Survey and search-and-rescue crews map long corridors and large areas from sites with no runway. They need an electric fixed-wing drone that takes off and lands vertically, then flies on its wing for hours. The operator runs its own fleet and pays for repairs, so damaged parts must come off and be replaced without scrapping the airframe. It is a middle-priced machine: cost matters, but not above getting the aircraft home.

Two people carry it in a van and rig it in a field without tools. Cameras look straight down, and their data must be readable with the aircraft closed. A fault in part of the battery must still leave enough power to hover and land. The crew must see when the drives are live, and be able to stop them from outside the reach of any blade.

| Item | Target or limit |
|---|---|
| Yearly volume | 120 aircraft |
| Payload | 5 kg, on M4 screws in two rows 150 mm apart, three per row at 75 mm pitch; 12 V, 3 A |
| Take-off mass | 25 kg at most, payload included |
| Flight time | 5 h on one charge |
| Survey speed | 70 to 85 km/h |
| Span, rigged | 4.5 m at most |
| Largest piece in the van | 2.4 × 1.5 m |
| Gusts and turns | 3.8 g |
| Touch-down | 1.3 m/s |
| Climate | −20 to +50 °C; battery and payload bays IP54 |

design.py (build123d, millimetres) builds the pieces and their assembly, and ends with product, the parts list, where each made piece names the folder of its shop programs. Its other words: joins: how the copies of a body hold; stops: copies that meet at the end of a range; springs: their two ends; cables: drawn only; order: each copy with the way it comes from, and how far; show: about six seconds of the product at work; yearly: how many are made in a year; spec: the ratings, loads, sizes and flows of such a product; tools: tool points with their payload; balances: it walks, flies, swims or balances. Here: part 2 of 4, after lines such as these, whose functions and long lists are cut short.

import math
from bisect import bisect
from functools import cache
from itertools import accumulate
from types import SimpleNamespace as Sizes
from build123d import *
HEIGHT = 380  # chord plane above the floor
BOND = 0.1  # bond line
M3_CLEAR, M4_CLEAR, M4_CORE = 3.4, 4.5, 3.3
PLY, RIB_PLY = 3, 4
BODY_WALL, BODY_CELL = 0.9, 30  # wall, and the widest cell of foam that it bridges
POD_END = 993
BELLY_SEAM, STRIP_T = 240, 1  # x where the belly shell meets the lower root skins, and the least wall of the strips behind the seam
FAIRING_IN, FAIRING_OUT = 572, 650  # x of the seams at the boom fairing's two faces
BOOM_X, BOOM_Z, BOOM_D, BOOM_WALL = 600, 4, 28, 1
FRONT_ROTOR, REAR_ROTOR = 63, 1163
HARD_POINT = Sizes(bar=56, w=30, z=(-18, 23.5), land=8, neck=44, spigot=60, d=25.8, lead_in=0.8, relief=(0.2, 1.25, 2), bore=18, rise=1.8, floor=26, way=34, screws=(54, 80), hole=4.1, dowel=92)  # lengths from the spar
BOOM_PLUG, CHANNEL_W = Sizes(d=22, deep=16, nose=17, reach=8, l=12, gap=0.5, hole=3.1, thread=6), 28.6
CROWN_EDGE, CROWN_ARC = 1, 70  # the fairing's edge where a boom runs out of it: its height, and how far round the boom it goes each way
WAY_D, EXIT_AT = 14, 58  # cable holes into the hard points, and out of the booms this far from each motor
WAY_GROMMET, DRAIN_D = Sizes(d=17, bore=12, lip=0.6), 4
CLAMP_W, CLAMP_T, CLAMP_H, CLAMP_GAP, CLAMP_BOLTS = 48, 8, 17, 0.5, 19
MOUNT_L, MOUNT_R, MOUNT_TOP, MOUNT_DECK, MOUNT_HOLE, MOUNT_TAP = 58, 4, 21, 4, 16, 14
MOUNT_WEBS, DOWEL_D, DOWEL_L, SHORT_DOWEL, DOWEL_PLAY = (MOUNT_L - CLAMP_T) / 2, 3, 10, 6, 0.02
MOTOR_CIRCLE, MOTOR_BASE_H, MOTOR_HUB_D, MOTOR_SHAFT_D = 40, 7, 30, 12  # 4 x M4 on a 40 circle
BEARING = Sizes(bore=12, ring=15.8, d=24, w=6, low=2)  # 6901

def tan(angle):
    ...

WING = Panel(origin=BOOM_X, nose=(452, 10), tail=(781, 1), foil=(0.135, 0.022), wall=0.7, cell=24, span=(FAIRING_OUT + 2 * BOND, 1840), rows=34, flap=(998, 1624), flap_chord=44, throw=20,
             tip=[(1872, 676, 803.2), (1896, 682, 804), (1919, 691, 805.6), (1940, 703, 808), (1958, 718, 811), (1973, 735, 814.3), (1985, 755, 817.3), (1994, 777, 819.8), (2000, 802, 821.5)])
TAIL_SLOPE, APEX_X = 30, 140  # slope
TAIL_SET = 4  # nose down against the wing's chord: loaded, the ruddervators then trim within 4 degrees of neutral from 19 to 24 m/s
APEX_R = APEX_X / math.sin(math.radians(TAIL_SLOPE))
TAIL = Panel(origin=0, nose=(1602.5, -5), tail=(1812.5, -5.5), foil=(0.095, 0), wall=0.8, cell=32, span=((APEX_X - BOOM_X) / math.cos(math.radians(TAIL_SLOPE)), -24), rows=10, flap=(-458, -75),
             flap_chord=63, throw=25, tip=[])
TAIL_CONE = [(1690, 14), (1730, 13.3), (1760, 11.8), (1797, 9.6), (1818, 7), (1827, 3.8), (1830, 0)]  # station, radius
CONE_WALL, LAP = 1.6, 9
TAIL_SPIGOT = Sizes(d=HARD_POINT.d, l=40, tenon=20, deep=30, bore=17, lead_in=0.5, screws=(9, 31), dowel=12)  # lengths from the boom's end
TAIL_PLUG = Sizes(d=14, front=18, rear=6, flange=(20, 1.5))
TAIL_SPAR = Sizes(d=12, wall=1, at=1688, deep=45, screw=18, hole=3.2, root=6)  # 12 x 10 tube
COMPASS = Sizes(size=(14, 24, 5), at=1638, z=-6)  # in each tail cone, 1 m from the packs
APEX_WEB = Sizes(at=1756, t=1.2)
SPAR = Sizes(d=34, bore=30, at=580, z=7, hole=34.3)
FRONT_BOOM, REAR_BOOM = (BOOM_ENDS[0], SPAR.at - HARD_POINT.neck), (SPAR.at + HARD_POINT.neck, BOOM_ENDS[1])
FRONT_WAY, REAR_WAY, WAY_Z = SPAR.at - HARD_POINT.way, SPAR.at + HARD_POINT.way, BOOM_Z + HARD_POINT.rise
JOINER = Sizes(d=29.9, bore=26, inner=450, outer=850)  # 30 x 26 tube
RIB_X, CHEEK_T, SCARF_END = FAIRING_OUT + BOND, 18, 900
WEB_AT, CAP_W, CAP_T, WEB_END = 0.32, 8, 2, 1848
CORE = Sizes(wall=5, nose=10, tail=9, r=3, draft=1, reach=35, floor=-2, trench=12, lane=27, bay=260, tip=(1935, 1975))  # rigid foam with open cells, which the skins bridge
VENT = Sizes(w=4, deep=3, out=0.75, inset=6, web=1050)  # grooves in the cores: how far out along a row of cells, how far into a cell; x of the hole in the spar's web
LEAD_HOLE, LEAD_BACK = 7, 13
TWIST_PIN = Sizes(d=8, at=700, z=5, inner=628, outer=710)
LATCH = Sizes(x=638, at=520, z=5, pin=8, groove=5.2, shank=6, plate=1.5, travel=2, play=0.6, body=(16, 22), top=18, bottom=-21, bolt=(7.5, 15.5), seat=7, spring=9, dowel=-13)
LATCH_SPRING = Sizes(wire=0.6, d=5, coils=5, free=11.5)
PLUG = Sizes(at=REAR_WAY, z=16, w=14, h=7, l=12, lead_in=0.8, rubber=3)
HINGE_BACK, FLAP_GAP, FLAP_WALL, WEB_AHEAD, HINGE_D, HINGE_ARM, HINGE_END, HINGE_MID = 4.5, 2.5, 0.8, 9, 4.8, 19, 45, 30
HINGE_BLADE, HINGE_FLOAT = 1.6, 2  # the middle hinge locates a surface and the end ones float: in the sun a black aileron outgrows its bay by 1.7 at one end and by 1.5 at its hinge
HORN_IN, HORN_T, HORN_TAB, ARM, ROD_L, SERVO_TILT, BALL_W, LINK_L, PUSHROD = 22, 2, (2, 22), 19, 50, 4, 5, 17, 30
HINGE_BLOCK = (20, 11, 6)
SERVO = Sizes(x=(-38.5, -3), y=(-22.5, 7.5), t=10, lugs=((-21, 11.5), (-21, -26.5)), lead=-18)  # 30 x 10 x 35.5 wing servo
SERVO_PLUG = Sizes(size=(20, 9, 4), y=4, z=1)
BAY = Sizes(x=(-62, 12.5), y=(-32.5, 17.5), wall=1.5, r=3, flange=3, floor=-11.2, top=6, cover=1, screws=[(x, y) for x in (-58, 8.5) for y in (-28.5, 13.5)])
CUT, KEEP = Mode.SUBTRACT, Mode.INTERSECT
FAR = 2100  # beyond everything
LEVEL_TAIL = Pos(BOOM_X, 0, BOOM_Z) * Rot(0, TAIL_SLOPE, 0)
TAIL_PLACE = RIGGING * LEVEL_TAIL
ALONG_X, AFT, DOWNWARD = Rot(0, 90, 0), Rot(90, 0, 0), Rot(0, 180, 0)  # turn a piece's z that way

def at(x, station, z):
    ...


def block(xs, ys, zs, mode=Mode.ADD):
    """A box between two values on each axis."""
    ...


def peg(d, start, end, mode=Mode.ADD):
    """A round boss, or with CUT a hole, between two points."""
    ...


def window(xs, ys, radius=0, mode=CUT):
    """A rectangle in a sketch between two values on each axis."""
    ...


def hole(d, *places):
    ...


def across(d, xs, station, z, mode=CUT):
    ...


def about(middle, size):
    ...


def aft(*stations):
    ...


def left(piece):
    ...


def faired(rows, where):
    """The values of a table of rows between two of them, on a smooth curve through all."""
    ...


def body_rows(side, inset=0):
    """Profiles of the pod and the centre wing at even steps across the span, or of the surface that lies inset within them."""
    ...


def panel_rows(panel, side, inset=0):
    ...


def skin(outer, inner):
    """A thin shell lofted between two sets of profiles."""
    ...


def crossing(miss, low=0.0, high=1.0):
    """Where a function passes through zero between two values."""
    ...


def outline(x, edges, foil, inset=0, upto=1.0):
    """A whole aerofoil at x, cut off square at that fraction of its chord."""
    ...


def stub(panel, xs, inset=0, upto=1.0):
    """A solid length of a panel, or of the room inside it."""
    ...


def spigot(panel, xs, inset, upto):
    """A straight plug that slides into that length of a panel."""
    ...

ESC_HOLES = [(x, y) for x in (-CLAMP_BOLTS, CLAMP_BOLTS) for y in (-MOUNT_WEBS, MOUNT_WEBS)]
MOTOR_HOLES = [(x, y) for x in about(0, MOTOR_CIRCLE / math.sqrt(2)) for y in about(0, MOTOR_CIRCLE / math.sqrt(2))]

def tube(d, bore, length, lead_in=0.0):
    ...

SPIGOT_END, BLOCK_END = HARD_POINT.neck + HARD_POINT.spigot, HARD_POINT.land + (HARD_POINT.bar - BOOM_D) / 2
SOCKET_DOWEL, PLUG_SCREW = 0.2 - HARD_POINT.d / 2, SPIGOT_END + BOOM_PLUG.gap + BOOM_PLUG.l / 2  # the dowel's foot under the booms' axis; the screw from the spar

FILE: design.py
def make_hard_point():
    """One piece of metal from boom to boom, bonded round the spar, so that the front and the rear rotor's moments cancel in it. y is the booms' axis"""
    hard = HARD_POINT
    deep, *ends = hard.relief  # undercut DIN 509 E 0.4 x 0.2, so that the boom seats on the shoulder
    undercut = [(hard.d / 2 - deep, hard.neck), (hard.d / 2 - deep, hard.neck + ends[0]), (hard.d / 2, hard.neck + ends[1])]
    half = [(hard.bar / 2, hard.land), (BOOM_D / 2, BLOCK_END), (BOOM_D / 2, hard.neck), *undercut, (hard.d / 2, SPIGOT_END - hard.lead_in), (hard.d / 2 - hard.lead_in, SPIGOT_END), (0, SPIGOT_END)]
    with BuildPart() as part:
        with BuildSketch():
            Polygon(*half, *((r, -y) for r, y in half[::-1]), align=None)
        revolve(axis=Axis.Y)
        block(about(0, hard.w), (-FAR, FAR), hard.z, KEEP)
        across(SPAR.d + 2 * BOND, (-hard.w, hard.w), 0, SPAR.z - BOOM_Z)
        for end in (1, -1):
            peg(hard.bore, (0, end * hard.floor, hard.rise), (0, end * SPIGOT_END, hard.rise), CUT)
            peg(BOOM_PLUG.d, (0, end * (SPIGOT_END - BOOM_PLUG.deep), 0), (0, end * SPIGOT_END, 0), CUT)
            across(WAY_D, (-hard.w, 0), end * hard.way, hard.rise)
            for y in hard.screws:
                peg(4, (0, end * y, 0), (0, end * y, -BOOM_D), CUT)
            peg(DOWEL_D, (0, end * hard.dowel, 0), (0, end * hard.dowel, -BOOM_D), CUT)
    return part.part


def make_boom_socket():
    """Bonded in a spigot's mouth, at z = 0, where it rests on the floor of its seat and a dowel clocks it; the boom's plug enters it as the boom is pushed home."""
    with BuildPart() as part:
        peg(BOOM_PLUG.d - BOND, (0, 0, -BOOM_PLUG.deep), (0, 0, 0))
        peg(BOOM_PLUG.nose + 0.4, (0, 0, -BOOM_PLUG.reach), (0, 0, 0), CUT)
        chamfer(part.faces().sort_by(Axis.Z)[-1].inner_wires()[0].edges(), 1)
        block((-1, 1), (BOOM_PLUG.nose / 2 - 1.5, BOOM_PLUG.nose / 2 + 1), (-BOOM_PLUG.reach, -1.5))  # key
        block(about(0, DOWEL_D + BOND), (-BOOM_PLUG.d, SOCKET_DOWEL + SHORT_DOWEL + BOND), (-BOOM_PLUG.deep, HARD_POINT.dowel - SPIGOT_END + DOWEL_D / 2 + 0.5), CUT)  # keyway for the dowel
    return part.part


PLUG_THREAD = [(0, deep - HARD_POINT.d / 2, BOOM_PLUG.l / 2) for deep in (0, BOOM_PLUG.thread)]


def make_boom_plug():
    """One screw sets its depth and clocks it, through a hole that is drilled in the same jig as those of the boom's own screws."""
    with BuildPart() as part:
        peg(BOOM_PLUG.nose, (0, 0, -BOOM_PLUG.reach), (0, 0, 0))
        chamfer(part.edges().sort_by(Axis.Z)[0], 1)
        block((-1.3, 1.3), (BOOM_PLUG.nose / 2 - 1.8, BOOM_PLUG.nose), (-BOOM_PLUG.reach, 0), CUT)  # keyway
        peg(HARD_POINT.d, (0, 0, 0), (0, 0, BOOM_PLUG.l))
        peg(3, *PLUG_THREAD, CUT)
    return part.part


def boom_channel(wall, mode):
    """The room of the hard point, which goes in from below, and of the booms; or the walls round it."""
    peg(CHANNEL_W + 2 * wall, at(BOOM_X, 0, BOOM_Z), at(BOOM_X, POD_END, BOOM_Z), mode)
    block(about(BOOM_X, CHANNEL_W + 2 * wall), aft(0, POD_END), (-FAR, BOOM_Z), mode)
    block(about(BOOM_X, HARD_POINT.w + 2 * (BOND + wall)), about(-SPAR.at, 2 * (BLOCK_END + BOND + wall)), (-FAR, FAR if wall else BOOM_Z + HARD_POINT.z[1] + BOND), mode)


def crown_notch(end):
    """Toward the leading (0) or the trailing (1) edge the skin would run out to nothing on the boom's crown; it stops short, in a square edge."""
    rim = []
    for angle in map(math.radians, range(-CROWN_ARC, CROWN_ARC + 1, 10)):
        x, z = BOOM_X + CHANNEL_W / 2 * math.sin(angle), BOOM_Z + CHANNEL_W / 2 * math.cos(angle) + CROWN_EDGE
        rim.append((x, -crossing(lambda station: WING.height(x, station, 1) - z, SPAR.at, WING.edges(x)[end])))
    with BuildSketch() as notch:
        with BuildLine():
            Spline(*rim)
            Polyline(rim[-1], (rim[-1][0], -end * POD_END), (rim[0][0], -end * POD_END), rim[0])
        make_face()
    return notch.sketch


@cache
def make_boom_fairing_right():
    """The length of wing that the boom crosses; it covers the hard point and holds the wing's latch."""
    inner, outer, wall = FAIRING_IN + BOND, FAIRING_OUT, 1.5
    shape, room = stub(WING, (inner, outer)), stub(WING, (inner + wall, outer - wall), 1.2, 0.93)
    lap, lap_room = spigot(WING, (inner - LAP, inner), BODY_WALL + 2 * BOND, 0.88), spigot(WING, (inner - LAP - 1, inner), 2.4, 0.82)
    notches = [crown_notch(end) for end in (0, 1)]
    with BuildPart() as hollow:
        add(room)
        boom_channel(wall, CUT)
        across(SPAR.d + 3 * wall, (0, FAR), SPAR.at, SPAR.z)
        block((0, FAR), about(-SPAR.at, 10 * wall), (-FAR, FAR), CUT)
        for station in (FRONT_WAY, REAR_WAY):
            across(WAY_D + 2 * wall, (0, BOOM_X), station, WAY_Z)
        block((LATCH.x - LATCH.body[0] / 2 - 2 * wall, FAR), about(-LATCH.at, LATCH.body[1] + 2 * wall), (-FAR, FAR), CUT)
        block((TWIST_PIN.inner - 2 * wall, FAR), about(-TWIST_PIN.at, TWIST_PIN.d + 3 * wall), (-FAR, FAR), CUT)
        block((outer - PLUG.l, FAR), about(-PLUG.at, PLUG.w + 2 * wall), (PLUG.z - PLUG.h / 2 - wall, FAR), CUT)
    with BuildPart() as part:
        add(lap)
        add(lap_room, mode=CUT)
        add(shape)
        add(hollow.part, mode=CUT)
        boom_channel(0, CUT)
        for notch in notches:
            extrude(notch, amount=HEIGHT, dir=(0, 0, 1), mode=CUT)
        across(SPAR.hole, (0, FAR), SPAR.at, SPAR.z)
        with Locations(Pos(inner + 0.5, -SPAR.at, SPAR.z) * ALONG_X):  # lead-in
            Cone(SPAR.hole / 2 + 1, SPAR.hole / 2, 1, mode=CUT)
        for station, drain in ((FRONT_WAY, FRONT_WAY - 30), (REAR_WAY, REAR_WAY + 30)):
            across(WAY_D, (inner - 1, BOOM_X), station, WAY_Z)
            for x in (inner + 4 * wall, BOOM_X + CHANNEL_W / 2 + 4 * wall):  # rain leaves here on each side of the boom, below the ways into the wing
                peg(DRAIN_D, at(x, drain, BOOM_Z), at(x, drain, -HEIGHT), CUT)
        across(LEAD_HOLE, (inner - 1, inner + 2 * wall), PLUG.at, PLUG.z + 4)
        block(about(LATCH.x, LATCH.body[0] + BOND), about(-LATCH.at, LATCH.body[1] + BOND), (-FAR, LATCH.z + LATCH.top), CUT)
        across(LATCH.pin + 2 * LATCH.play, (LATCH.x - 14, FAR), LATCH.at, LATCH.z)
        with BuildSketch(Plane.YZ.offset(TWIST_PIN.inner - 1)), Locations((-TWIST_PIN.at, TWIST_PIN.z)):  # close in height only
            SlotCenterToCenter(2 * LATCH.play, TWIST_PIN.d + 0.2)
        extrude(amount=outer - TWIST_PIN.inner + 2, mode=CUT)
        block((outer - PLUG.l - 1, FAR), about(-PLUG.at, PLUG.w + BOND), about(PLUG.z, PLUG.h + BOND), CUT)
        for x, stations in ((inner, (464, 715)), (outer, (492, 665, 728))):  # powder leaves here
            for station in stations:
                across(8, about(x, 3 * wall), station, BOOM_Z)
    return part.part


def make_boom_fairing_left():
    return left(make_boom_fairing_right())


def make_latch_housing():
    with BuildPart() as part:
        block(about(0, LATCH.body[0]), about(0, LATCH.body[1]), (LATCH.bottom, LATCH.top))
        block(about(0, LATCH.bolt[0] + 0.5), about(0, LATCH.bolt[1] + 0.5), (LATCH.bottom, LATCH.seat + LATCH.spring - 1), CUT)
        peg(LATCH_SPRING.d + 0.5, (0, 0, 0), (0, 0, LATCH.seat + LATCH.spring), CUT)
        peg(LATCH.pin + 2 * LATCH.play, (-LATCH.body[0], 0, 0), (LATCH.body[0], 0, 0), CUT)
        peg(2 + BOND, (0, -LATCH.body[1], LATCH.dowel), (0, LATCH.body[1], LATCH.dowel), CUT)
    return part.part


def make_latch_bolt():
    """Its sloped end stands out under the wing; pressed in, it lifts the lock plate out of the pin's groove"""
    thick, wide = LATCH.bolt
    with BuildPart() as part:
        with BuildSketch(Plane.YZ):
            Polygon((-wide / 2, LATCH.seat + 1), (-wide / 2, LATCH.bottom - 8), (wide / 2, LATCH.bottom - 4), (wide / 2, LATCH.seat + 1), align=None)
            with Locations((0, -LATCH.travel / 2)):
                SlotCenterToCenter(LATCH.travel, LATCH.pin + 2 * LATCH.play, rotation=90, mode=CUT)
        extrude(amount=thick / 2, both=True)
        block(about(0, LATCH.plate + 0.2), about(0, wide - 3.3), (-LATCH.seat - 2, LATCH.top), CUT)
        peg(LATCH_SPRING.d + 0.5, (0, 0, LATCH.seat), (0, 0, LATCH.top), CUT)
        block(about(0, 2.4), (-wide, wide), (LATCH.dowel - 1 - LATCH.travel, LATCH.dowel + 1), CUT)
    return part.part


def make_lock_plate():
    """The top of its eye lies in the pin's groove; with the bolt pressed in, the eye stands clear of the pin all round"""
    with BuildPart() as part:
        with BuildSketch():
            window(about(0, LATCH.bolt[1] - 3.5), (-LATCH.seat - 2, LATCH.seat), 1, Mode.ADD)
            with Locations((0, -LATCH.travel)):
                SlotOverall(LATCH.groove + BOND + 2 * LATCH.travel, LATCH.pin + LATCH.play, rotation=90, mode=CUT)
        extrude(amount=LATCH.plate / 2, both=True)
    return part.part


def make_latch_spring():
    return tube(LATCH_SPRING.d, LATCH_SPRING.d - 2 * LATCH_SPRING.wire, LATCH.spring)


LATCH_PIN = Sizes(tip=3, cone=6, nose=10, slot=2, shoulder=RIB_X - LATCH.x, shank=24, keys=(6, 12, 18), key=5)  # z = 0 is the middle of the groove


def make_latch_pin():
    """A cone that lifts the lock plate, the groove that it drops into, and a shank with three keys for the adhesive"""
    pin, r, shank, end = LATCH_PIN, LATCH.pin / 2, (LATCH.shank - BOND) / 2, LATCH_PIN.shoulder + LATCH_PIN.shank
    with BuildPart() as part:
        with BuildSketch(Plane.XZ):
            Polygon((0, -pin.nose), (pin.tip / 2, -pin.nose), (r, pin.cone - pin.nose), (r, pin.shoulder), (shank, pin.shoulder), (shank, end - 0.5), (shank - 0.5, end), (0, end), align=None)
            window((LATCH.groove / 2, LATCH.pin), about(0, pin.slot))
            for z in pin.keys:
                window((pin.key / 2, LATCH.pin), about(pin.shoulder + z, pin.slot))
        revolve(axis=Axis.Z)
    return part.part


def make_wing_socket():
    with BuildPart() as part:
        block((-PLUG.l, 0), about(0, PLUG.w), about(0, PLUG.h))
        block((-6.5, 0), about(0, PLUG.w - 2.6), about(0, PLUG.h - 2.6), CUT)
        chamfer(part.faces().sort_by(Axis.X)[-1].inner_wires()[0].edges(), PLUG.lead_in)
        block((-6.5, -1.5), (1, 2), (1.2, PLUG.h / 2))  # key
    return part.part


def make_wing_plug():
    with BuildPart() as part:
        block((-6, 0), about(0, PLUG.w - 3), about(0, PLUG.h - 3))
        chamfer(part.faces().sort_by(Axis.X)[0].edges(), PLUG.lead_in)
        block((-6, 0), (0.7, 2.3), (1, PLUG.h / 2), CUT)  # keyway
        block((0, PLUG.l), about(0, PLUG.w), about(0, PLUG.h))
    return part.part


def make_plug_mount():
    """A rubber frame in the root rib, in which the wing's plug floats by a millimetre to find its socket"""
    with BuildPart() as part:
        with BuildSketch():
            RectangleRounded(PLUG.w + 2 * PLUG.rubber, PLUG.h + 2 * PLUG.rubber, 2)
            Rectangle(PLUG.w, PLUG.h, mode=CUT)
        extrude(amount=PLY / 2, both=True)
    return part.part


# ---------------------------------------------------------------- flying surfaces

def horn_place(panel):
    return panel.at_hinge(sum(panel.flap) / 2 - HORN_IN)


def servo_place(panel):
    """Origin on the servo's output, x along it; the servo lies parallel to the lower skin."""
    return horn_place(panel) * Pos(0, ROD_L, 0) * Rot(-SERVO_TILT, 0, 0)


def hinge_stations(panel):
    return panel.flap[0] + HINGE_END, sum(panel.flap) / 2 + HINGE_MID, panel.flap[1] - HINGE_END


def flap_cutout(panel):
    """The corners of the control surface's bay, from the trailing edge round."""
    (x0, x1), past = panel.flap, 10
    return [(x, -panel.edges(x)[1] + ahead) for x, ahead in ((x0, -past), (x0, panel.flap_chord), (x1, panel.flap_chord), (x1, -past))]


def bay_cutout(panel):
    """Middle, sizes and corner radius of the servo's opening in the lower skin."""
    middle = (servo_place(panel) * Pos(sum(BAY.x) / 2, sum(BAY.y) / 2, BAY.floor)).position
    return Pos(middle.X, middle.Y) * Rot(0, 0, -panel.tail[1]), (BAY.x[1] - BAY.x[0] + 0.8, BAY.y[1] - BAY.y[0] + 0.8, BAY.r + 0.4)


@cache
def panel_skin(panel, side):
    shell = skin(panel_rows(panel, side), panel_rows(panel, side, panel.wall))
    with BuildPart() as part:
        add(shell)
        with BuildSketch():
            Polygon(*flap_cutout(panel)[::-1], align=None)
            if side < 0:
                place, size = bay_cutout(panel)
                with Locations(place):
                    RectangleRounded(*size)
        extrude(amount=50, both=True, mode=CUT)
    return part.part


def make_wing_top_skin_right():
    return panel_skin(WING, 1)


def make_wing_top_skin_left():
    return left(panel_skin(WING, 1))


def make_wing_bottom_skin_right():
    return panel_skin(WING, -1)


def make_wing_bottom_skin_left():
    return left(panel_skin(WING, -1))


def make_tail_top_skin_right():
    return panel_skin(TAIL, 1)


def make_tail_top_skin_left():
    return left(panel_skin(TAIL, 1))


def make_tail_bottom_skin_right():
    return panel_skin(TAIL, -1)


def make_tail_bottom_skin_left():
    return left(panel_skin(TAIL, -1))


def make_wing_rib_a():
    """Closes the wing's root; the joiner and the twist pin take the wing's torsion from it"""
    noses, tails = zip(WING.edges(RIB_X), WING.edges(RIB_X + PLY))
    section = Plane.YZ.to_local_coords(Face(outline(0, (max(noses), min(tails)), WING.foil, WING.wall + BOND, 0.93)))
    with BuildPart() as part:
        with BuildSketch():
            add(section)
            window(about(-PLUG.at, PLUG.w + 2 * PLUG.rubber), about(PLUG.z, PLUG.h + 2 * PLUG.rubber), 2)
            hole(LATCH.pin + BOND, (-LATCH.at, LATCH.z))
            hole(TWIST_PIN.d + BOND, (-TWIST_PIN.at, TWIST_PIN.z))
            hole(SPAR.bore + BOND, (-SPAR.at, SPAR.z))
        extrude(amount=PLY / 2, both=True)
    return part.part


def cap_point(x, side):
    """The middle of a spar cap's outer face."""
    station = WING.station(x, WEB_AT)
    return at(x, station, min((WING.height(x, edge, side, WING.wall + BOND) for edge in about(station, CAP_W)), key=abs))


BOX_START, WEB_START = RIB_X + PLY + BOND, JOINER.outer + 3 * BOND
CAP_ENDS = (BOX_START + 0.5, WEB_END)
WEB_WAY = Vector(*tuple(cap_point(WEB_END, 1) - cap_point(WEB_START, 1))[:2]).normalized()
CAP_L = (CAP_ENDS[1] - CAP_ENDS[0]) / WEB_WAY.X


def under_cap(x, side):
    """The height to which web and cheeks reach."""
    start, end = (cap_point(u, side) for u in CAP_ENDS)
    return (start + (end - start) * ((x - start.X) / (end.X - start.X))).Z - side * (CAP_T + BOND / 2)


def web_face(x, side):
    """The station at which other pieces meet the web's rear (1) or front (-1) face."""
    return WING.station(x, WEB_AT) + side * (PLY / 2 + BOND)


def spar_outline(xs, along=lambda x: x):
    return [(along(x), under_cap(x, side)) for x, side in ((xs[0], -1), (xs[1], -1), (xs[1], 1), (xs[0], 1))]


def make_spar_web():
    along = lambda x: (x - WEB_START) / WEB_WAY.X
    with BuildPart() as part:
        with BuildSketch():
            Polygon(*spar_outline((WEB_START, WEB_END), along), align=None)
            hole(VENT.w, (along(VENT.web), (under_cap(VENT.web, 1) + under_cap(VENT.web, -1)) / 2))  # the nose core breathes into the cable lane here
        extrude(amount=PLY / 2, both=True)
    return part.part


def joiner_cheek(rear):
    """Two cheeks close round the joiner and fill the spar from cap to cap, so that each cap is bonded over 200 x 8; the web is scarfed to the rear one. z = 0 is their joint"""
    with BuildPart() as part:
        with BuildSketch():
            Polygon(*spar_outline((BOX_START, SCARF_END if rear else JOINER.outer)), align=None)
        extrude(amount=CHEEK_T if rear else -CHEEK_T)
        peg(SPAR.bore, (0, SPAR.z, 0), (FAR, SPAR.z, 0), CUT)
        if rear:
            with BuildSketch(Plane.XZ):
                Polygon((JOINER.outer, 0), (SCARF_END, 0), *((x, web_face(x, 1) - SPAR.at) for x in (SCARF_END, JOINER.outer)), align=None)
            extrude(amount=CORE.reach, both=True, mode=CUT)
    return part.part


def make_front_cheek_right():
    return joiner_cheek(False)


def make_front_cheek_left():
    return left(joiner_cheek(False))


def make_rear_cheek_right():
    return joiner_cheek(True)


def make_rear_cheek_left():
    return left(joiner_cheek(True))


def make_spar_cap():
    with BuildPart() as part:
        block((0, CAP_L), about(0, CAP_W), about(0, CAP_T))
    return part.part


def cap_place(side):
    start, end = (cap_point(x, side) - Vector(0, 0, side * CAP_T / 2) for x in CAP_ENDS)
    return Plane(start, x_dir=end - start, z_dir=(end - start).cross(Vector(0, 0, 1).cross(WEB_WAY))).location


def web_place(panel):
    return panel.at_hinge(panel.flap[0]) * Pos(0, WEB_AHEAD + PLY / 2, 0) * AFT


def rear_web(panel):
    """Closes the control surface's bay and carries its hinges"""
    plane, cosine, skew = Plane(web_place(panel)), math.cos(math.radians(panel.tail[1])), abs(tan(panel.tail[1])) * PLY / 2 + BOND / 2
    first, last = ((x - plane.origin.X) / cosine for x in (panel.flap[0] + skew, panel.flap[1] - skew))
    with BuildPart() as part:
        with BuildSketch():
            with BuildLine():
                spots = [(u, plane.from_local_coords((u, 0, PLY / 2))) for u in (first + (last - first) * k / 4 for k in range(5))]
                top, bottom = (Spline([(u, panel.height(p.X, -p.Y, side, panel.wall + BOND) - plane.origin.Z) for u, p in spots]) for side in (1, -1))
                Line(top @ 0, bottom @ 0)
                Line(top @ 1, bottom @ 1)
            make_face()
            hole(HINGE_D + BOND, *(((x - panel.flap[0]) / cosine, 0) for x in hinge_stations(panel)))
        extrude(amount=PLY / 2, both=True)
    return part.part


def make_aileron_web():
    return rear_web(WING)


def make_ruddervator_web():
    return rear_web(TAIL)


def make_hinge_block():
    """Bonded to the front of a rear web, it holds the rest of a hinge point's shank"""
    with BuildPart() as part:
        with BuildSketch():
            Rectangle(*HINGE_BLOCK[:2])
            hole(HINGE_D + BOND, (0, 0))
        extrude(amount=HINGE_BLOCK[2] / 2, both=True)
    return part.part

def flap_section(panel, x, inset, upto):
    """A round nose about the hinge line, then the panel's own surfaces, for that share of the way to the trailing edge."""
    hinge, end = panel.hinge(x), panel.edges(x)[1] - 0.5
    r = (panel.height(x, -hinge.Y, 1) - panel.height(x, -hinge.Y, -1)) / 2
    nose = Edge.make_three_point_arc(*(hinge + Vector(0, *way) * (r - inset) for way in ((0, 1), (1, 0), (0, -1))))
    flanks = [Edge.make_spline([hinge + (0, 0, side * r), *(at(x, s, panel.height(x, s, side)) for s in ((end - hinge.Y) / 2, end))]) for side in (1, -1)]
    upper, lower = (Edge.make_spline([flank @ (upto * t) - (0, 0, side * inset) for t in (0, 0.5, 1)]) for flank, side in zip(flanks, (1, -1)))
    return Wire([nose, lower, Edge.make_line(lower @ 1, upper @ 1), upper])


def flap_body(panel, xs, inset=0, upto=1.0):
    return Solid.make_loft([flap_section(panel, x, inset, upto) for x in (xs[0], sum(xs) / 2, xs[1])])


FLOATING_W = 3 * HINGE_BLADE + 2 * HINGE_FLOAT


@cache
def flap_half(panel, outer):
    """Half a control surface, a hollow wedge; the outer half's spigot is bonded into the inner."""
    mid, ends = sum(panel.flap) / 2, (panel.flap[0] + FLAP_GAP, panel.flap[1] - FLAP_GAP)
    xs, room_xs = ((mid, ends[1]), (mid + 1, ends[1] - 1)) if outer else ((ends[0], mid), (ends[0] + 1, mid + 1))
    shape, room = flap_body(panel, xs), flap_body(panel, room_xs, FLAP_WALL, 0.82)
    lap, lap_room = flap_body(panel, (mid - LAP, mid), FLAP_WALL + BOND, 0.72), flap_body(panel, (mid - LAP - 1, mid + 2), 2 * FLAP_WALL + BOND, 0.45)
    widths = (FLOATING_W + 2 * HINGE_FLOAT + 0.6, HINGE_D + 1, FLOATING_W + 2 * HINGE_FLOAT + 0.6)
    hinges = [(panel.at_hinge(x), wide) for x, wide in zip(hinge_stations(panel), widths) if xs[0] < x < xs[1]]
    with BuildPart() as hollow:
        add(room)
        for place, wide in (*hinges, (horn_place(panel) * Pos(HORN_T / 2, 0, 0), HINGE_D + 1)):
            with Locations(place):
                block(about(0, wide + 4 * FLAP_WALL), (-HORN_TAB[1] - 2, 20), (-20, 20), CUT)
    with BuildPart() as part:
        add(shape)
        if outer:
            add(lap)
            add(lap_room, mode=CUT)
        add(hollow.part, mode=CUT)
        for place, wide in hinges:
            with Locations(place):
                block(about(0, wide), (-3, 20), (-5.4, 5.4), CUT)
            peg(HINGE_D + BOND, place.position, (place * Pos(0, -HINGE_ARM - 0.5, 0)).position, CUT)
        if not outer:
            with Locations(horn_place(panel)):
                block((-BOND / 2, HORN_T + BOND / 2), (-HORN_TAB[1] - BOND, -HORN_TAB[0] + BOND), (-20, 0), CUT)
        peg(5, *(panel.hinge(ends[outer] + step) for step in (-2, 2)), CUT)  # powder leaves here
    return part.part


def make_aileron_inner_right():
    return flap_half(WING, False)


def make_aileron_outer_right():
    return flap_half(WING, True)


def make_aileron_inner_left():
    return left(flap_half(WING, False))


def make_aileron_outer_left():
    return left(flap_half(WING, True))


def make_ruddervator_inner_right():
    return flap_half(TAIL, False)


def make_ruddervator_outer_right():
    return flap_half(TAIL, True)


def make_ruddervator_inner_left():
    return left(flap_half(TAIL, False))


def make_ruddervator_outer_left():
    return left(flap_half(TAIL, True))


def make_hinge_fork():
    with BuildPart() as part:
        peg(HINGE_D, (0, 0, 0), (0, HINGE_ARM, 0))
        peg(HINGE_D + 0.2, (-HINGE_D / 2 - 0.1, 0, 0), (HINGE_D / 2 + 0.1, 0, 0))
        block(about(0, HINGE_BLADE + 0.2), (-4, 4), (-4, 4), CUT)
        peg(1.4, (-1, 0, 0), (1, 0, 0))
    return part.part


def make_floating_fork():
    """The tongue slides along its pin."""
    with BuildPart() as part:
        peg(HINGE_D, (0, 0, 0), (0, HINGE_ARM, 0))
        peg(HINGE_D + 0.2, *((x, 0, 0) for x in about(0, FLOATING_W)))
        block(about(0, FLOATING_W), (0, 6), (-2, 2))
        block(about(0, HINGE_BLADE + 2 * HINGE_FLOAT), (-4, 4), (-4, 4), CUT)
        peg(1.4, *((x, 0, 0) for x in about(0, FLOATING_W - HINGE_BLADE)))
    return part.part


def make_hinge_tongue():
    with BuildPart() as part:
        peg(HINGE_D, (0, -3.4, 0), (0, -HINGE_ARM, 0))
        block(about(0, HINGE_BLADE), (-4, 0), (-1.6, 1.6))
        peg(HINGE_D - 0.4, *((x, 0, 0) for x in about(0, HINGE_BLADE)))
        peg(1.5, (-1, 0, 0), (1, 0, 0), CUT)
    return part.part


def make_horn():
    front, rear = HORN_TAB
    with BuildPart() as part:
        with BuildSketch():
            Polygon((-front, 0), (-rear, 0), (-rear, -6), (-2.8, -ARM - 2.8), (3.4, 2 - ARM), (-front, -8.5), align=None)
            with Locations((0, -ARM)):
                Circle(4.2)
            hole(2.2, (0, -ARM))
        extrude(amount=HORN_T / 2, both=True)
    return part.part


@cache
def servo_frame(panel):
    """Bonded inside the lower skin by its flange; the servo and the cover are screwed to it from below, and the servo plugs into its end wall"""
    middle = sum(panel.flap) / 2
    room = stub(panel, (middle - 100, middle + 20), panel.wall + BOND, 0.93).transform_shape(Matrix(servo_place(panel).inverse().wrapped.Transformation()))
    with BuildPart() as part:
        with BuildSketch(Plane.XY.offset(BAY.floor - 3)):
            window((BAY.x[0] - BAY.flange, BAY.x[1] + BAY.flange), (BAY.y[0] - BAY.flange, BAY.y[1] + BAY.flange), BAY.r + BAY.flange, Mode.ADD)
        extrude(amount=6)
        add(room, mode=KEEP)
        with BuildSketch(Plane.XY.offset(BAY.floor)):
            window(BAY.x, BAY.y, BAY.r, Mode.ADD)
        extrude(amount=BAY.top - BAY.floor)
        with BuildSketch(Plane.XY.offset(BAY.floor - 3)):
            window((BAY.x[0] + BAY.wall, BAY.x[1] - BAY.wall), (BAY.y[0] + BAY.wall, BAY.y[1] - BAY.wall), BAY.r - BAY.wall, Mode.ADD)
        extrude(amount=30, mode=CUT)
        for x, y in BAY.screws:
            peg(5.6, (x, y, BAY.floor), (x, y, BAY.floor + 8))
            peg(1.7, (x, y, BAY.floor), (x, y, BAY.floor + 8), CUT)
        for (x, y), side, wall in zip(SERVO.lugs, SERVO.y[::-1], BAY.y[::-1]):
            block(about(x, 8), (side + math.copysign(0.3, y), wall), (1, BAY.top))
            peg(1.7, (x, y, 1), (x, y, BAY.top), CUT)
        block((-FAR, FAR), (-FAR, BAY.y[0] + 3.5), (BAY.top - 2, FAR), CUT)  # the upper skin falls toward the hinge
        for xs, more, mode in (((BAY.x[0], BAY.x[0] + 5), 2 * BAY.wall, Mode.ADD), ((BAY.x[0] - BAY.flange, BAY.x[0] + 5), 2 * BOND, CUT)):
            block(xs, about(SERVO_PLUG.y, SERVO_PLUG.size[1] + more), about(SERVO_PLUG.z, SERVO_PLUG.size[2] + more), mode)
    return part.part


def make_wing_servo_frame_right():
    return servo_frame(WING)


def make_wing_servo_frame_left():
    return left(servo_frame(WING))


def make_tail_servo_frame_right():
    return servo_frame(TAIL)


def make_tail_servo_frame_left():
    return left(servo_frame(TAIL))


def make_servo_cover():
    with BuildPart() as part:
        with BuildSketch():
            window(BAY.x, BAY.y, BAY.r, Mode.ADD)
            window((-1, HORN_T + 1), (-11.5, 11.5), 1)
            hole(2.4, *BAY.screws)
        extrude(amount=BAY.cover / 2, both=True)
    return part.part


def make_servo_case():
    with BuildPart() as part:
        block(SERVO.x, SERVO.y, about(0, SERVO.t))
        fillet(part.edges().filter_by(Axis.X), 1.5)
        for x, y in SERVO.lugs:
            block(about(x, 8), (y + math.copysign(3, y), 0), (-1, 1))
            peg(2.4, (x, y, -1), (x, y, 1), CUT)
        peg(5.1, (SERVO.x[1], 0, 0), (SERVO.x[1] - 8, 0, 0), CUT)
    return part.part


def make_servo_arm():
    with BuildPart() as part:
        with BuildSketch(Plane.YZ):
            Polygon((-4, 0), (-2.8, -ARM), (2.8, -ARM), (4, 0), align=None)
            Circle(4.2)
            with Locations((0, -ARM)):
                Circle(3)
            hole(2.2, (0, -ARM))
        extrude(amount=HORN_T)
        peg(5, (0, 0, 0), (SERVO.x[1] - 7.9, 0, 0))
    return part.part


def make_servo_connector():  # plug and socket as one piece; only the outer half is bonded in the frame
    with BuildPart() as part:
        Box(*SERVO_PLUG.size)
        block((6, 6.5), about(0, 2 * SERVO_PLUG.size[1]), (SERVO_PLUG.size[2] / 2 - 0.5, SERVO_PLUG.size[2]), CUT)
    return part.part


def make_link_ball():
    with BuildPart() as part:
        Sphere(2.4)
        Cylinder(1.6, BALL_W)
        Cylinder(1.05, BALL_W, mode=CUT)
    return part.part


def make_link_socket():
    with BuildPart() as part:
        Cylinder(3.5, 2.8)
        peg(4, (0, 3, 0), (0, LINK_L, 0))
        Sphere(2.45, mode=CUT)
        peg(2, (0, LINK_L - 8, 0), (0, LINK_L, 0), CUT)
    return part.part


TAIL_LEAD = 1667  # station at which the servo's lead runs up the tail panel
TAIL_SPAR_L = TAIL_SPAR.root + TAIL_SPAR.deep - TAIL.span[0]
APEX_SCREW = TAIL_PLACE * Pos(TAIL.span[0] - TAIL_SPAR.screw, -TAIL_SPAR.at, -10) * DOWNWARD


def make_tail_spar():
    with BuildPart() as part:
        add(tube(TAIL_SPAR.d, TAIL_SPAR.d - 2 * TAIL_SPAR.wall, TAIL_SPAR_L))
        z = TAIL_SPAR.deep - TAIL_SPAR.screw
        peg(TAIL_SPAR.hole, (-TAIL_SPAR.d, 0, z), (TAIL_SPAR.d, 0, z), CUT)
    return part.part


def apex_body(inset=0, upto=1.0, short=2 * BOND):
    """The tail's aerofoil carried round the arc between the two panels, ending short of each; the sweep dies away toward the middle."""
    root, sections = TAIL.span[0], []
    centre = Axis((LEVEL_TAIL * Pos(root, 0, -APEX_R)).position, (0, 1, 0))
    for share in (k / 4 for k in range(-4, 5)):
        further, angle = APEX_R * math.radians(TAIL_SLOPE) * (1 - share**2) / 2, share * (TAIL_SLOPE - math.degrees(short / APEX_R))
        sections.append(outline(root, TAIL.edges(root - further), TAIL.foil, inset, upto).moved(LEVEL_TAIL).rotate(centre, angle - TAIL_SLOPE))
    return Solid.make_loft(sections)


def make_tail_apex():
    """Joins the two tail panels: each spar plugs into a socket and is pinned by a screw from below."""
    root = TAIL.span[0]
    shape, room = apex_body(), apex_body(1, 0.93, 2)
    lap, lap_room = spigot(TAIL, (root - 1, root + LAP), TAIL.wall + 2 * BOND, 0.88), spigot(TAIL, (root - 2 * BOND, root + LAP + 1), 2.2, 0.82)
    with BuildPart() as socket:
        block((root - TAIL_SPAR.deep - 2, root), about(-TAIL_SPAR.at, TAIL_SPAR.d + 4), (-30, 30))
        block((root - 2 * APEX_X, root), about(-TAIL_SPAR.at, 1.6), (-80, 30))  # a web carries the spars on round the bend
        block((root - 2 * APEX_X, root), about(-APEX_WEB.at, APEX_WEB.t), (-80, 30))
    with BuildPart() as rib:
        block(about(0, APEX_WEB.t), (-FAR, FAR), (-FAR, FAR))
    with BuildPart() as bores:
        add(lap_room)
        across(TAIL_SPAR.d + 0.2, (root - TAIL_SPAR.deep - 0.5, root + LAP), TAIL_SPAR.at, 0, Mode.ADD)
        for station in (TAIL_SPAR.at - 20, TAIL_SPAR.at + 40, APEX_WEB.at + 16):  # powder leaves here
            across(10, (root - 4, root + 1), station, 0, Mode.ADD)
        for d, low, high in ((7, -30, -10), (2.3, -10, 10)):
            peg(d, at(root - TAIL_SPAR.screw, TAIL_SPAR.at, low), at(root - TAIL_SPAR.screw, TAIL_SPAR.at, high))
    pair = lambda solid: [solid.moved(LEVEL_TAIL), solid.moved(LEVEL_TAIL).mirror(Plane.YZ)]
    with BuildPart() as part:
        add([shape, *pair(lap)])
        add(room.cut(*pair(socket.part), rib.part), mode=CUT)
        add(pair(bores.part), mode=CUT)
    return part.part


def make_tail_spigot():
    """Bonded and dowelled into a tail cone; it slides into the boom, where two screws in metal take the tail's root moment. z runs aft from the boom's end, and y up"""
    sizes = TAIL_SPIGOT
    bore, shank, tenon, lead = sizes.bore / 2, sizes.d / 2, sizes.tenon / 2, sizes.lead_in
    with BuildPart() as part:
        with BuildSketch(Plane.XZ):
            Polygon((bore, -sizes.l), (shank - lead, -sizes.l), (shank, lead - sizes.l), (shank, 0), (tenon, 0), (tenon, sizes.deep - lead), (tenon - lead, sizes.deep), (bore, sizes.deep), align=None)
        revolve(axis=Axis.Z)
        for z, d in (*((-z, 4) for z in sizes.screws), (sizes.dowel, DOWEL_D)):
            peg(d, (0, 0, z), (0, -BOOM_D, z), CUT)
    return part.part


@cache
def make_tail_cone_right():
    """Ends the boom and carries the root of the tail panel; z = 0 is its own axis. Its face and its bore are askew by the tail's setting. Its two seams"""
    start, root, tilt = REAR_BOOM[1], TAIL.span[1] + 2 * BOND, Rot(0, TAIL_SLOPE, 0)
    on_boom, hollow = Pos(0, -start, 0) * Rot(TAIL_SET, 0, 0) * AFT, start + TAIL_SPIGOT.deep + 1
    with BuildPart() as mouth:
        block(about(0, 2 * BOOM_D), about(0, 2 * BOOM_D), (-BOOM_D, 0))
        peg(TAIL_SPIGOT.tenon + 2 * BOND, (0, 0, 0), (0, 0, TAIL_SPIGOT.deep + 2))
        peg(DOWEL_D + BOND, (0, 0, TAIL_SPIGOT.dowel), (0, -BOOM_D, TAIL_SPIGOT.dowel))
    with BuildPart() as fin:
        add(stub(TAIL, (root, 0)))
        add(spigot(TAIL, (root - LAP, root), TAIL.wall + BOND, 0.88))
        add(spigot(TAIL, (root - LAP - 1, root + 6), 2.2, 0.82), mode=CUT)
    with BuildPart() as socket:
        across(TAIL_SPAR.d + 4, (root - LAP, TAIL_SPAR.root + 2), TAIL_SPAR.at, 0, Mode.ADD)
    with BuildPart() as bores:
        across(TAIL_SPAR.d + BOND, (root - LAP - 1, TAIL_SPAR.root), TAIL_SPAR.at, 0, Mode.ADD)
        across(10, (root, 0), TAIL_LEAD, 0, Mode.ADD)
    with BuildPart() as part:
        with BuildSketch():
            with BuildLine():
                Polyline((0, -TAIL_CONE[-1][0]), (0, 2 - start), (BOOM_D / 2, 2 - start), (BOOM_D / 2, -TAIL_CONE[0][0]))
                Spline([(r, -s) for s, r in TAIL_CONE], tangents=[(0, -1), (-1, -0.2)])
            make_face()
        revolve(axis=Axis.Y)
        add(fin.part.moved(tilt))
        with BuildSketch():
            Polygon((0, -hollow), (TAIL_SPIGOT.tenon / 2, -hollow), *((r - CONE_WALL, -s) for s, r in [(hollow + 3, BOOM_D / 2), *TAIL_CONE[:4]]), (0, -TAIL_CONE[3][0]), align=None)
        revolve(axis=Axis.Y, mode=CUT)
        add(socket.part.moved(tilt))
        add(bores.part.moved(tilt), mode=CUT)
        add(mouth.part.moved(on_boom), mode=CUT)
        block((-4.5, 4.5), about(-COMPASS.at, COMPASS.size[1]), (CONE_WALL - BOOM_D / 2 - 0.3, COMPASS.z))
        peg(DRAIN_D, at(0, hollow + DRAIN_D, 0), at(0, hollow + DRAIN_D, -BOOM_D), CUT)  # rain that runs down inside the tail leaves here, below the connector
    return part.part


def make_tail_cone_left():
    return left(make_tail_cone_right())


def make_tail_connector():  # plug and socket as one piece; only the rear half is bonded in the spigot's mouth, at z = 0
    with BuildPart() as part:
        peg(TAIL_SPIGOT.bore - BOND, (0, 0, 0), (0, 0, TAIL_PLUG.rear))
        peg(TAIL_PLUG.flange[0], (0, 0, -TAIL_PLUG.flange[1]), (0, 0, 0))
        peg(TAIL_PLUG.d, (0, 0, -TAIL_PLUG.front), (0, 0, 0))
        block((-2, 2), (0, TAIL_PLUG.d / 2 + 1.5), (-TAIL_PLUG.front / 2, 0))  # catch
    return part.part


# ---------------------------------------------------------------- foam cores
# Both skins are bonded to them all over. No skin bridges more than a cell, over which the wing's bears 10 MPa, while 30 K of sun and 3.8 g together make 8; the seams lie on solid foam.
# The cells breathe through grooves and the cable ways, to the pod and the servo bays, so that neither height nor sun blows the skins up.

def core_cell(corners):
    """An opening with draft from the chord plane, both ways."""
    with BuildPart() as part:
        with BuildSketch():
            Polygon(*corners, align=None)
            fillet(vertices(), CORE.r)
        extrude(amount=CORE.reach)
        draft(faces() - faces().filter_by(Plane.XY), Plane.XY, -CORE.draft)
        mirror(about=Plane.XY)
    return part.part


def core_bays(xs):
    """The ends of each row of cells between walls at xs."""
    bays = math.ceil((xs[1] - xs[0]) / CORE.bay)
    return [about(xs[0] + (xs[1] - xs[0]) * (bay + 0.5) / bays, (xs[1] - xs[0]) / bays - CORE.wall) for bay in range(bays)]


def core_cells(cell, front, rear, xs):
    """Openings between two edges, which are given as stations at x, and between walls at xs. They leave walls along the span."""
    cells = []
    for ends in core_bays(xs):
        count = max(math.ceil((rear(x) - front(x)) / (cell + CORE.wall)) for x in ends)
        edge = lambda x, k: front(x) + (rear(x) - front(x) + CORE.wall) * k / count
        cells += [core_cell([*((x, CORE.wall - edge(x, k + 1)) for x in ends), *((x, -edge(x, k)) for x in ends[::-1])]) for k in range(count)]
    return cells


def behind_lane(cell, front, rear, xs):
    """The first cell is of even width, for the cables that run in it."""
    return core_cells(cell, front, lambda x: front(x) + CORE.lane, xs) + core_cells(cell, lambda x: front(x) + CORE.lane + CORE.wall, rear, xs)


def vent(panel, start, end, steps=8):
    """A groove under the upper skin between two places, each (x, station), which joins the cells that it crosses"""
    first, way = at(*start, 0), at(*end, 0) - at(*start, 0)
    spots = [first + way * (k / steps) for k in range(steps + 1)]
    floor = [((p - first).length, panel.height(p.X, -p.Y, 1, panel.wall) - VENT.deep) for p in spots]
    with BuildPart() as part:
        with BuildSketch(Plane(first, way, way.cross(Vector(0, 0, 1)))):
            with BuildLine():
                Spline(*floor)
                Polyline(floor[-1], (way.length, CORE.reach), (0, CORE.reach), floor[0])
            make_face()
        extrude(amount=VENT.w / 2, both=True)
    return part.part


def chord_vent(panel, front, rear, x):
    return vent(panel, (x, front(x) + VENT.inset), (x, rear(x) - VENT.inset))


def row_vents(panel, front, rear, xs):
    """One groove across each row of cells, clear of the pins' beds and the servo."""
    rows = (sorted(ends, key=abs) for ends in core_bays(xs))
    return [chord_vent(panel, front, rear, near + VENT.out * (far - near)) for near, far in rows]


def wall_vents(station, walls):
    """A notch in each of those walls between the wing's rows."""
    return [vent(WING, *((x, station(x)) for x in about(wall, CORE.wall + 2 * VENT.inset))) for wall in walls]


def outer_walls(xs):
    """The middle of the wall outboard of each row."""
    return [last + CORE.wall / 2 for _, last in core_bays(xs)]


def nose_line(panel, more=0):
    return lambda x: panel.edges(x)[0] + CORE.nose + more


def tail_line(panel):
    return lambda x: panel.edges(x)[1] - CORE.tail - CORE.nose


def hinge_line(panel, more=0):
    """The front of the web that carries the hinges."""
    return lambda x: more - panel.hinge(x).Y - WEB_AHEAD - PLY - BOND


def trailing_edge(panel, xs):
    """The corners of a core's rear edge, round the control surface's bay."""
    edge, (first, last) = lambda x: (x, CORE.tail - panel.edges(x)[1]), (panel.flap[0] - BOND, panel.flap[1] + BOND)
    return [edge(xs[0]), edge(first), *((x, -hinge_line(panel)(x)) for x in (first, last)), edge(last), edge(xs[1])]


def bed(d, xs, station):
    """Leaves solid foam in the cells, round a tube."""
    block((xs[0] - CORE.wall, xs[1] + CORE.wall), about(-station, d + 2 * CORE.wall), (-FAR, FAR), CUT)


def groove(d, xs, station, z):
    """For a tube that is laid in from above."""
    across(d, xs, station, z, Mode.ADD)
    block(xs, about(-station, d), (z, CORE.reach))


def trench(*corners, wide=CORE.trench):
    """A way for cables, open above."""
    for a, b in zip(corners, corners[1:]):
        with Locations(Pos((a.X + b.X) / 2, (a.Y + b.Y) / 2) * Rot(0, 0, math.degrees(math.atan2(b.Y - a.Y, b.X - a.X)))):
            block(about(0, (b - a).length + wide / 2), about(0, wide), (CORE.floor, CORE.reach))


def servo_room(panel):
    """An opening for the servo's frame, with a wall round it."""
    with Locations(bay_cutout(panel)[0]):
        for more, mode in ((CORE.wall, CUT), (0, Mode.ADD)):
            block(about(0, BAY.x[1] - BAY.x[0] + 2 * (BAY.flange + 1 + more)), (-FAR, (BAY.y[1] - BAY.y[0]) / 2 + BAY.flange + 2 + more), about(0, 2 * CORE.reach), mode)


def cap_rooms():
    for side in (1, -1):
        with Locations(cap_place(side)):
            block((-CORE.wall, CAP_L + 3 * BOND), about(0, CAP_W + 2 * BOND), (-side * (CAP_T / 2 + BOND), side * CORE.wall))


def to_servo(panel, x):
    """A point in line with the servo's connector."""
    return (servo_place(panel) * Pos(BAY.x[0] + x, SERVO_PLUG.y, SERVO_PLUG.z)).position


def wing_lead():
    behind_web = lambda x: WING.middle(x, web_face(x, 1) + LEAD_BACK)
    return [at(RIB_X + PLUG.l, PLUG.at, PLUG.z), at(RIB_X + 40, PLUG.at, PLUG.z), behind_web(SCARF_END), behind_web(to_servo(WING, -65).X), to_servo(WING, -21), to_servo(WING, -SERVO_PLUG.size[0] / 2)]


def tail_lead():
    """Up the panel ahead of the spar, over it, and back to the servo."""
    turn, over = to_servo(TAIL, -22), TAIL_SPAR.d / 2 + 1.8
    return [at(0, TAIL_LEAD, 0), at(turn.X + 25, TAIL_LEAD, 0), at(turn.X, TAIL_LEAD, 4), *(at(turn.X, station, over) for station in about(TAIL_SPAR.at, 18)), turn, to_servo(TAIL, -SERVO_PLUG.size[0] / 2)]


def wing_ways():
    with BuildPart() as part:
        trench(at(RIB_X, PLUG.at, 0), at(RIB_X + PLUG.l, PLUG.at, 0), wide=PLUG.w + 2 * PLUG.rubber)
        trench(*wing_lead()[1:-1], to_servo(WING, 0))
    return part.part


def tail_ways():
    with BuildPart() as part:
        groove(TAIL_SPAR.d + BOND, TAIL.span, TAIL_SPAR.at, 0)
        trench(*tail_lead()[:-1], to_servo(TAIL, 0))
    return part.part


def centre_ways():
    with BuildPart() as part:
        groove(SPAR.hole, (BELLY_SEAM, FAIRING_IN), SPAR.at, SPAR.z)
        for station in (FRONT_WAY, REAR_WAY):
            trench(at(BELLY_SEAM, station, 0), at(FAIRING_IN, station, 0), wide=WAY_D)
    return part.part


def pin_bed(d, station, z):
    bed(d + BOND, (RIB_X, TWIST_PIN.outer + 1), station)
    groove(d + BOND, (RIB_X, TWIST_PIN.outer + 1), station, z)


@cache
def panel_room(panel):
    return skin(*(panel_rows(panel, side, panel.wall + BOND) for side in (1, -1)))


def core(room, corners, openings):
    with BuildPart() as plan:
        with BuildSketch():
            Polygon(*corners, align=None)
        extrude(amount=2 * CORE.reach, both=True)
    with BuildPart() as part:
        add(room)
        add(plan.part, mode=KEEP)
        add(openings, mode=CUT)
    return part.part


@cache
def make_nose_core_right():
    step, cheek, web = JOINER.outer + BOND, SPAR.at - CHEEK_T - BOND, lambda x: web_face(x, -1)
    walls = (BOX_START + CORE.wall / 2, step + CORE.wall / 4, WEB_END - CORE.wall / 2)
    cells = core_cells(WING.cell, nose_line(WING), lambda x: cheek + CORE.r, walls[:2]) + core_cells(WING.cell, nose_line(WING), lambda x: web(x) + CORE.r, walls[1:])
    vents = row_vents(WING, nose_line(WING), lambda x: cheek, walls[:2]) + row_vents(WING, nose_line(WING), web, walls[1:])
    vents += wall_vents(nose_line(WING, VENT.inset), [walls[1], *outer_walls(walls[1:])[:-1]])
    with BuildPart() as openings:
        add(cells)
        pin_bed(LATCH.pin, LATCH.at, LATCH.z)
        add(vents)
        cap_rooms()
    return core(panel_room(WING), [(BOX_START, 0), (BOX_START, -cheek), (step, -cheek), (step, -web(step)), (WEB_END, -web(WEB_END)), (WEB_END, 0)], openings.part)


@cache
def make_rear_core_right():
    """Behind the spar, and the whole tip."""
    step, end, cheek, web = SCARF_END + BOND, WEB_END + 3 * BOND, SPAR.at + CHEEK_T + BOND, lambda x: web_face(x, 1)
    front, half = lambda x: web(x) - CORE.r, CORE.wall / 2
    walls = (BOX_START + half, step + half, WING.flap[0] - half, WING.flap[1] + half, end + half, CORE.tip[0])
    cells = core_cells(WING.cell, front, tail_line(WING), walls[3:5]) + core_cells(WING.cell, nose_line(WING, 15), tail_line(WING), walls[4:])
    vents = row_vents(WING, web, tail_line(WING), walls[3:5]) + row_vents(WING, nose_line(WING, 15), tail_line(WING), walls[4:])
    for k, edges in enumerate(((lambda x: cheek - CORE.r, tail_line(WING)), (front, tail_line(WING)), (front, hinge_line(WING, CORE.r)))):
        cells += behind_lane(WING.cell, *edges, walls[k:k + 2])
        vents += row_vents(WING, lambda x: edges[0](x) + CORE.lane / 2, edges[1], walls[k:k + 2])
    between = outer_walls(walls[2:4])
    vents += wall_vents(lambda x: web(x) + 2 * VENT.inset, between) + wall_vents(lambda x: WING.station(x, 0.5), [walls[4]])
    vents.append(chord_vent(WING, web, hinge_line(WING), between[0] + half + CORE.wall))  # the ends of cells that the servo cuts off
    with BuildPart() as openings:
        add(cells)
        pin_bed(TWIST_PIN.d, TWIST_PIN.at, TWIST_PIN.z)
        servo_room(WING)
        add(wing_ways())
        add(vents)
        cap_rooms()
    corners = [*trailing_edge(WING, (BOX_START, CORE.tip[1])), (CORE.tip[1], 0), (end, 0), (end, -web(end)), (step, -web(step)), (step, -cheek), (BOX_START, -cheek)]
    return core(panel_room(WING), corners, openings.part)


@cache
def make_tail_core_right():
    ends, half, spar = (TAIL.span[0] + LAP + 1, TAIL.span[1] - LAP - 1), CORE.wall / 2, about(TAIL_SPAR.at, TAIL_SPAR.d + 2 * CORE.wall)
    walls = (ends[0] + half, TAIL.flap[0] - half, TAIL.flap[1] + half, ends[1] - half)
    cells = core_cells(TAIL.cell, nose_line(TAIL), lambda x: spar[0], walls[::3])
    vents = row_vents(TAIL, nose_line(TAIL), lambda x: TAIL_SPAR.at + VENT.inset, walls[::3])  # they open into the spar's groove
    for k, rear in enumerate((tail_line(TAIL), hinge_line(TAIL, CORE.r), tail_line(TAIL))):
        cells += core_cells(TAIL.cell, lambda x: spar[1], rear, walls[k:k + 2])
        vents += row_vents(TAIL, lambda x: TAIL_SPAR.at - VENT.inset, rear, walls[k:k + 2])
    with BuildPart() as openings:
        add(cells)
        servo_room(TAIL)
        bed(TAIL_SPAR.d + BOND, TAIL.span, TAIL_SPAR.at)
        add(tail_ways())
        add(vents)
    return core(panel_room(TAIL), [*trailing_edge(TAIL, ends), (ends[1], 0), (ends[0], 0)], openings.part)


@cache
def make_centre_core_right():
    ends, spar = (BELLY_SEAM + RIB_PLY / 2 + BOND, FAIRING_IN - LAP - 1), about(SPAR.at, SPAR.hole + 2 * CORE.wall)
    walls, halves = (ends[0] + CORE.wall / 2, ends[1] - CORE.wall / 2), []
    for side in (1, -1):
        table = [(row[len(row) // 2].X, *(c for p in row for c in (p.Y, p.Z))) for row in body_rows(side, BODY_WALL + BOND)]
        rows = [(x, faired(table, x)) for x in range(BELLY_SEAM, FAIRING_IN + LAP, 20)]
        halves.append([[Vector(x, *row[k:k + 2]) for k in range(0, len(row), 2)] for x, row in rows])
    lane = spar[0] - CORE.lane
    cells = core_cells(BODY_CELL, nose_line(WING), lambda x: lane - CORE.wall, walls) + core_cells(BODY_CELL, lambda x: lane, lambda x: spar[0], walls)
    cells += behind_lane(BODY_CELL, lambda x: spar[1], tail_line(WING), walls)
    vents = row_vents(WING, nose_line(WING), lambda x: spar[0], walls) + row_vents(WING, lambda x: spar[1], tail_line(WING), walls)
    with BuildPart() as openings:
        add(cells)
        bed(SPAR.hole, (BELLY_SEAM, FAIRING_IN), SPAR.at)
        add(centre_ways())
        add(vents)
    return core(skin(*halves), [*((x, CORE.tail - WING.edges(x)[1]) for x in ends), (ends[1], 0), (ends[0], 0)], openings.part)


def make_nose_core_left():
    return left(make_nose_core_right())


def make_rear_core_left():
    return left(make_rear_core_right())


def make_tail_core_left():
    return left(make_tail_core_right())


def make_centre_core_left():
    return left(make_centre_core_right())


# ---------------------------------------------------------------- booms and drives

ROOT_HOLES = [*((y, HARD_POINT.hole) for y in HARD_POINT.screws), (PLUG_SCREW, BOOM_PLUG.hole)]
FRONT_BOOM_HOLES = Sizes(dowel=FRONT_ROTOR + MOUNT_WEBS, under=[(FRONT_ROTOR + EXIT_AT, WAY_D), *((SPAR.at - y, d) for y, d in ROOT_HOLES)])
REAR_BOOM_HOLES = Sizes(dowel=REAR_ROTOR - MOUNT_WEBS,
                        under=[(REAR_ROTOR - EXIT_AT, WAY_D), *((SPAR.at + y, d) for y, d in ROOT_HOLES), *((REAR_BOOM[1] - y, HARD_POINT.hole) for y in TAIL_SPIGOT.screws)])


def boom(ends, holes):
    with BuildPart() as part:
        with BuildSketch(Plane.XZ.offset(ends[0])):
            Circle(BOOM_D / 2)
            Circle(BOOM_D / 2 - BOOM_WALL, mode=CUT)
        extrude(amount=ends[1] - ends[0])
        peg(DOWEL_D + DOWEL_PLAY, at(0, holes.dowel, 0), at(0, holes.dowel, BOOM_D), CUT)  # reamed in the same jig as the screw holes at the root; it sets the rotor's axis
        for station, d in holes.under:
            peg(d, at(0, station, 0), at(0, station, -BOOM_D), CUT)
    return part.part


def make_front_boom():
    return boom(FRONT_BOOM, FRONT_BOOM_HOLES)


def make_rear_boom():
    return boom(REAR_BOOM, REAR_BOOM_HOLES)


def make_boom_grommet():
    """Lines a cable hole in the underside of a boom; y is the boom's axis."""
    r, ends = BOOM_D / 2, ((0, -BOOM_D, 0), (0, BOOM_D, 0))
    with BuildPart() as wall:
        peg(BOOM_D, *ends)
        peg(BOOM_D - 2 * BOOM_WALL, *ends, CUT)
        peg(WAY_D, (0, 0, 0), (0, 0, -BOOM_D), CUT)
    with BuildPart() as part:
        peg(WAY_GROMMET.d, (0, 0, 0), (0, 0, -BOOM_D))
        peg(2 * (r + WAY_GROMMET.lip), *ends, KEEP)
        peg(2 * (r - BOOM_WALL - WAY_GROMMET.lip), *ends, CUT)
        peg(WAY_GROMMET.bore, (0, 0, 0), (0, 0, -BOOM_D), CUT)
        add(wall.part, mode=CUT)
    return part.part


BOOM_CAP = Sizes(dome=8, spigot=10, bore=22, hollow=3)


def make_boom_cap():
    r, shank = BOOM_D / 2, BOOM_D / 2 - BOOM_WALL - BOND / 2
    with BuildPart() as part:
        with BuildSketch(Plane.XZ):
            Polygon((0, -BOOM_CAP.spigot), (shank - 0.5, -BOOM_CAP.spigot), (shank, 0.5 - BOOM_CAP.spigot), (shank, 0), (r, 0), (r, BOOM_CAP.dome), (0, BOOM_CAP.dome), align=None)
        revolve(axis=Axis.Z)
        fillet(part.edges().filter_by(GeomType.CIRCLE).sort_by(Axis.Z)[-1], BOOM_CAP.dome - 1)
        peg(BOOM_CAP.bore, (0, 0, -BOOM_CAP.spigot), (0, 0, BOOM_CAP.hollow), CUT)
    return part.part


def make_boom_clamp():
    """The lower half of a clamp; z runs along the boom"""
    with BuildPart() as part:
        with BuildSketch():
            window(about(0, CLAMP_W), (-CLAMP_H, -CLAMP_GAP), 1, Mode.ADD)
            hole(BOOM_D, (0, 0))
        extrude(amount=CLAMP_T / 2, both=True)
        for x in (-CLAMP_BOLTS, CLAMP_BOLTS):
            peg(M4_CLEAR, (x, 0, 0), (x, -CLAMP_H, 0), CUT)
    return part.part


def make_motor_mount():
    """A deck for the motor on two saddles, one of which is dowelled to the boom; z = 0 is the boom's axis"""
    with BuildPart() as part:
        with BuildSketch(Plane.XY.offset(CLAMP_GAP)):
            RectangleRounded(CLAMP_W, MOUNT_L, MOUNT_R)
            hole(MOUNT_HOLE, (0, 0))
            hole(M4_CLEAR, *MOTOR_HOLES)
            hole(M4_CORE, *ESC_HOLES)
            hole(DOWEL_D, (0, -MOUNT_WEBS))
        extrude(amount=MOUNT_TOP - CLAMP_GAP)
        block(about(0, 2 * CLAMP_W), about(0, MOUNT_L - 2 * CLAMP_T), (0, MOUNT_TOP - MOUNT_DECK), CUT)
        peg(BOOM_D, (0, -MOUNT_L, 0), (0, MOUNT_L, 0), CUT)
        for x, y in ESC_HOLES:
            peg(4, (x, y, 0), (x, y, CLAMP_GAP + MOUNT_TAP), CUT)
    return part.part

def motor_base(motor):
    """The foot, with its four threads, and the tube that carries both bearings and the stator."""
    top = motor.top - 6
    with BuildPart() as part:
        peg(MOTOR_CIRCLE + 16, (0, 0, 0), (0, 0, MOTOR_BASE_H))
        peg(MOTOR_HUB_D, (0, 0, 0), (0, 0, top))
        peg(BEARING.d - 3, (0, 0, 0), (0, 0, top), CUT)
        peg(BEARING.d, (0, 0, 0), (0, 0, BEARING.low + BEARING.w), CUT)
        peg(BEARING.d, (0, 0, top - BEARING.w), (0, 0, top), CUT)
        for x, y in MOTOR_HOLES:
            peg(4, (x, y, 0), (x, y, MOTOR_BASE_H), CUT)
        with PolarLocations(MOTOR_CIRCLE / 2 + 1, 2, 90):
            Cylinder(4, 2 * MOTOR_BASE_H, mode=CUT)
    return part.part


TOOTH_W, COIL_T, AIR_GAP, BELL_T = 3, 1.5, 0.4, 1.6


def stator_radius(motor):
    return motor.d / 2 - motor.ring - motor.magnet - AIR_GAP


def motor_stator(motor):
    r = stator_radius(motor)
    with BuildPart() as part:
        with BuildSketch(Plane.XY.offset(motor.stack[0])):
            Circle(r)
            Circle(r - 1.5, mode=CUT)
            with PolarLocations(r - 1, motor.teeth, 180 / motor.teeth):
                Rectangle(4, 1.6, mode=CUT)
            with PolarLocations(r - 8, motor.teeth):
                Rectangle(14, TOOTH_W)
            Circle(r - 13)
            Circle(MOTOR_HUB_D / 2, mode=CUT)
            with PolarLocations((r - 13 + MOTOR_HUB_D / 2) / 2, 8):
                Circle((r - 13 - MOTOR_HUB_D / 2) / 2 - 2, mode=CUT)
        extrude(amount=motor.stack[1] - motor.stack[0])
    return part.part


def motor_winding(motor):
    r, high = stator_radius(motor), motor.stack[1] - motor.stack[0]
    with BuildPart() as coil:
        with BuildSketch(Plane.YZ.offset(r - 12)):
            RectangleRounded(TOOTH_W + 2 * COIL_T, high + 2 * COIL_T + 1, COIL_T + 1)
            Rectangle(TOOTH_W, high, mode=CUT)
        extrude(amount=10)
    with BuildPart() as part:
        with Locations((0, 0, sum(motor.stack) / 2)), PolarLocations(0, motor.teeth):
            add(coil.part)
        with BuildSketch(Plane.XY.offset(motor.stack[0] - 1.5)):  # links between the coils
            Circle(r - 11)
            Circle(r - 13, mode=CUT)
        extrude(amount=1)
    return part.part


def motor_magnets(motor):
    r = motor.d / 2 - motor.ring
    with BuildPart() as part:
        with BuildSketch(Plane.XY.offset(motor.stack[0])):
            Circle(r)
            Circle(r - motor.magnet, mode=CUT)
            with PolarLocations(r - motor.magnet, motor.poles):
                Rectangle(2 * motor.magnet - 0.8, 1.6, mode=CUT)
        extrude(amount=motor.stack[1] - motor.stack[0])
    return part.part
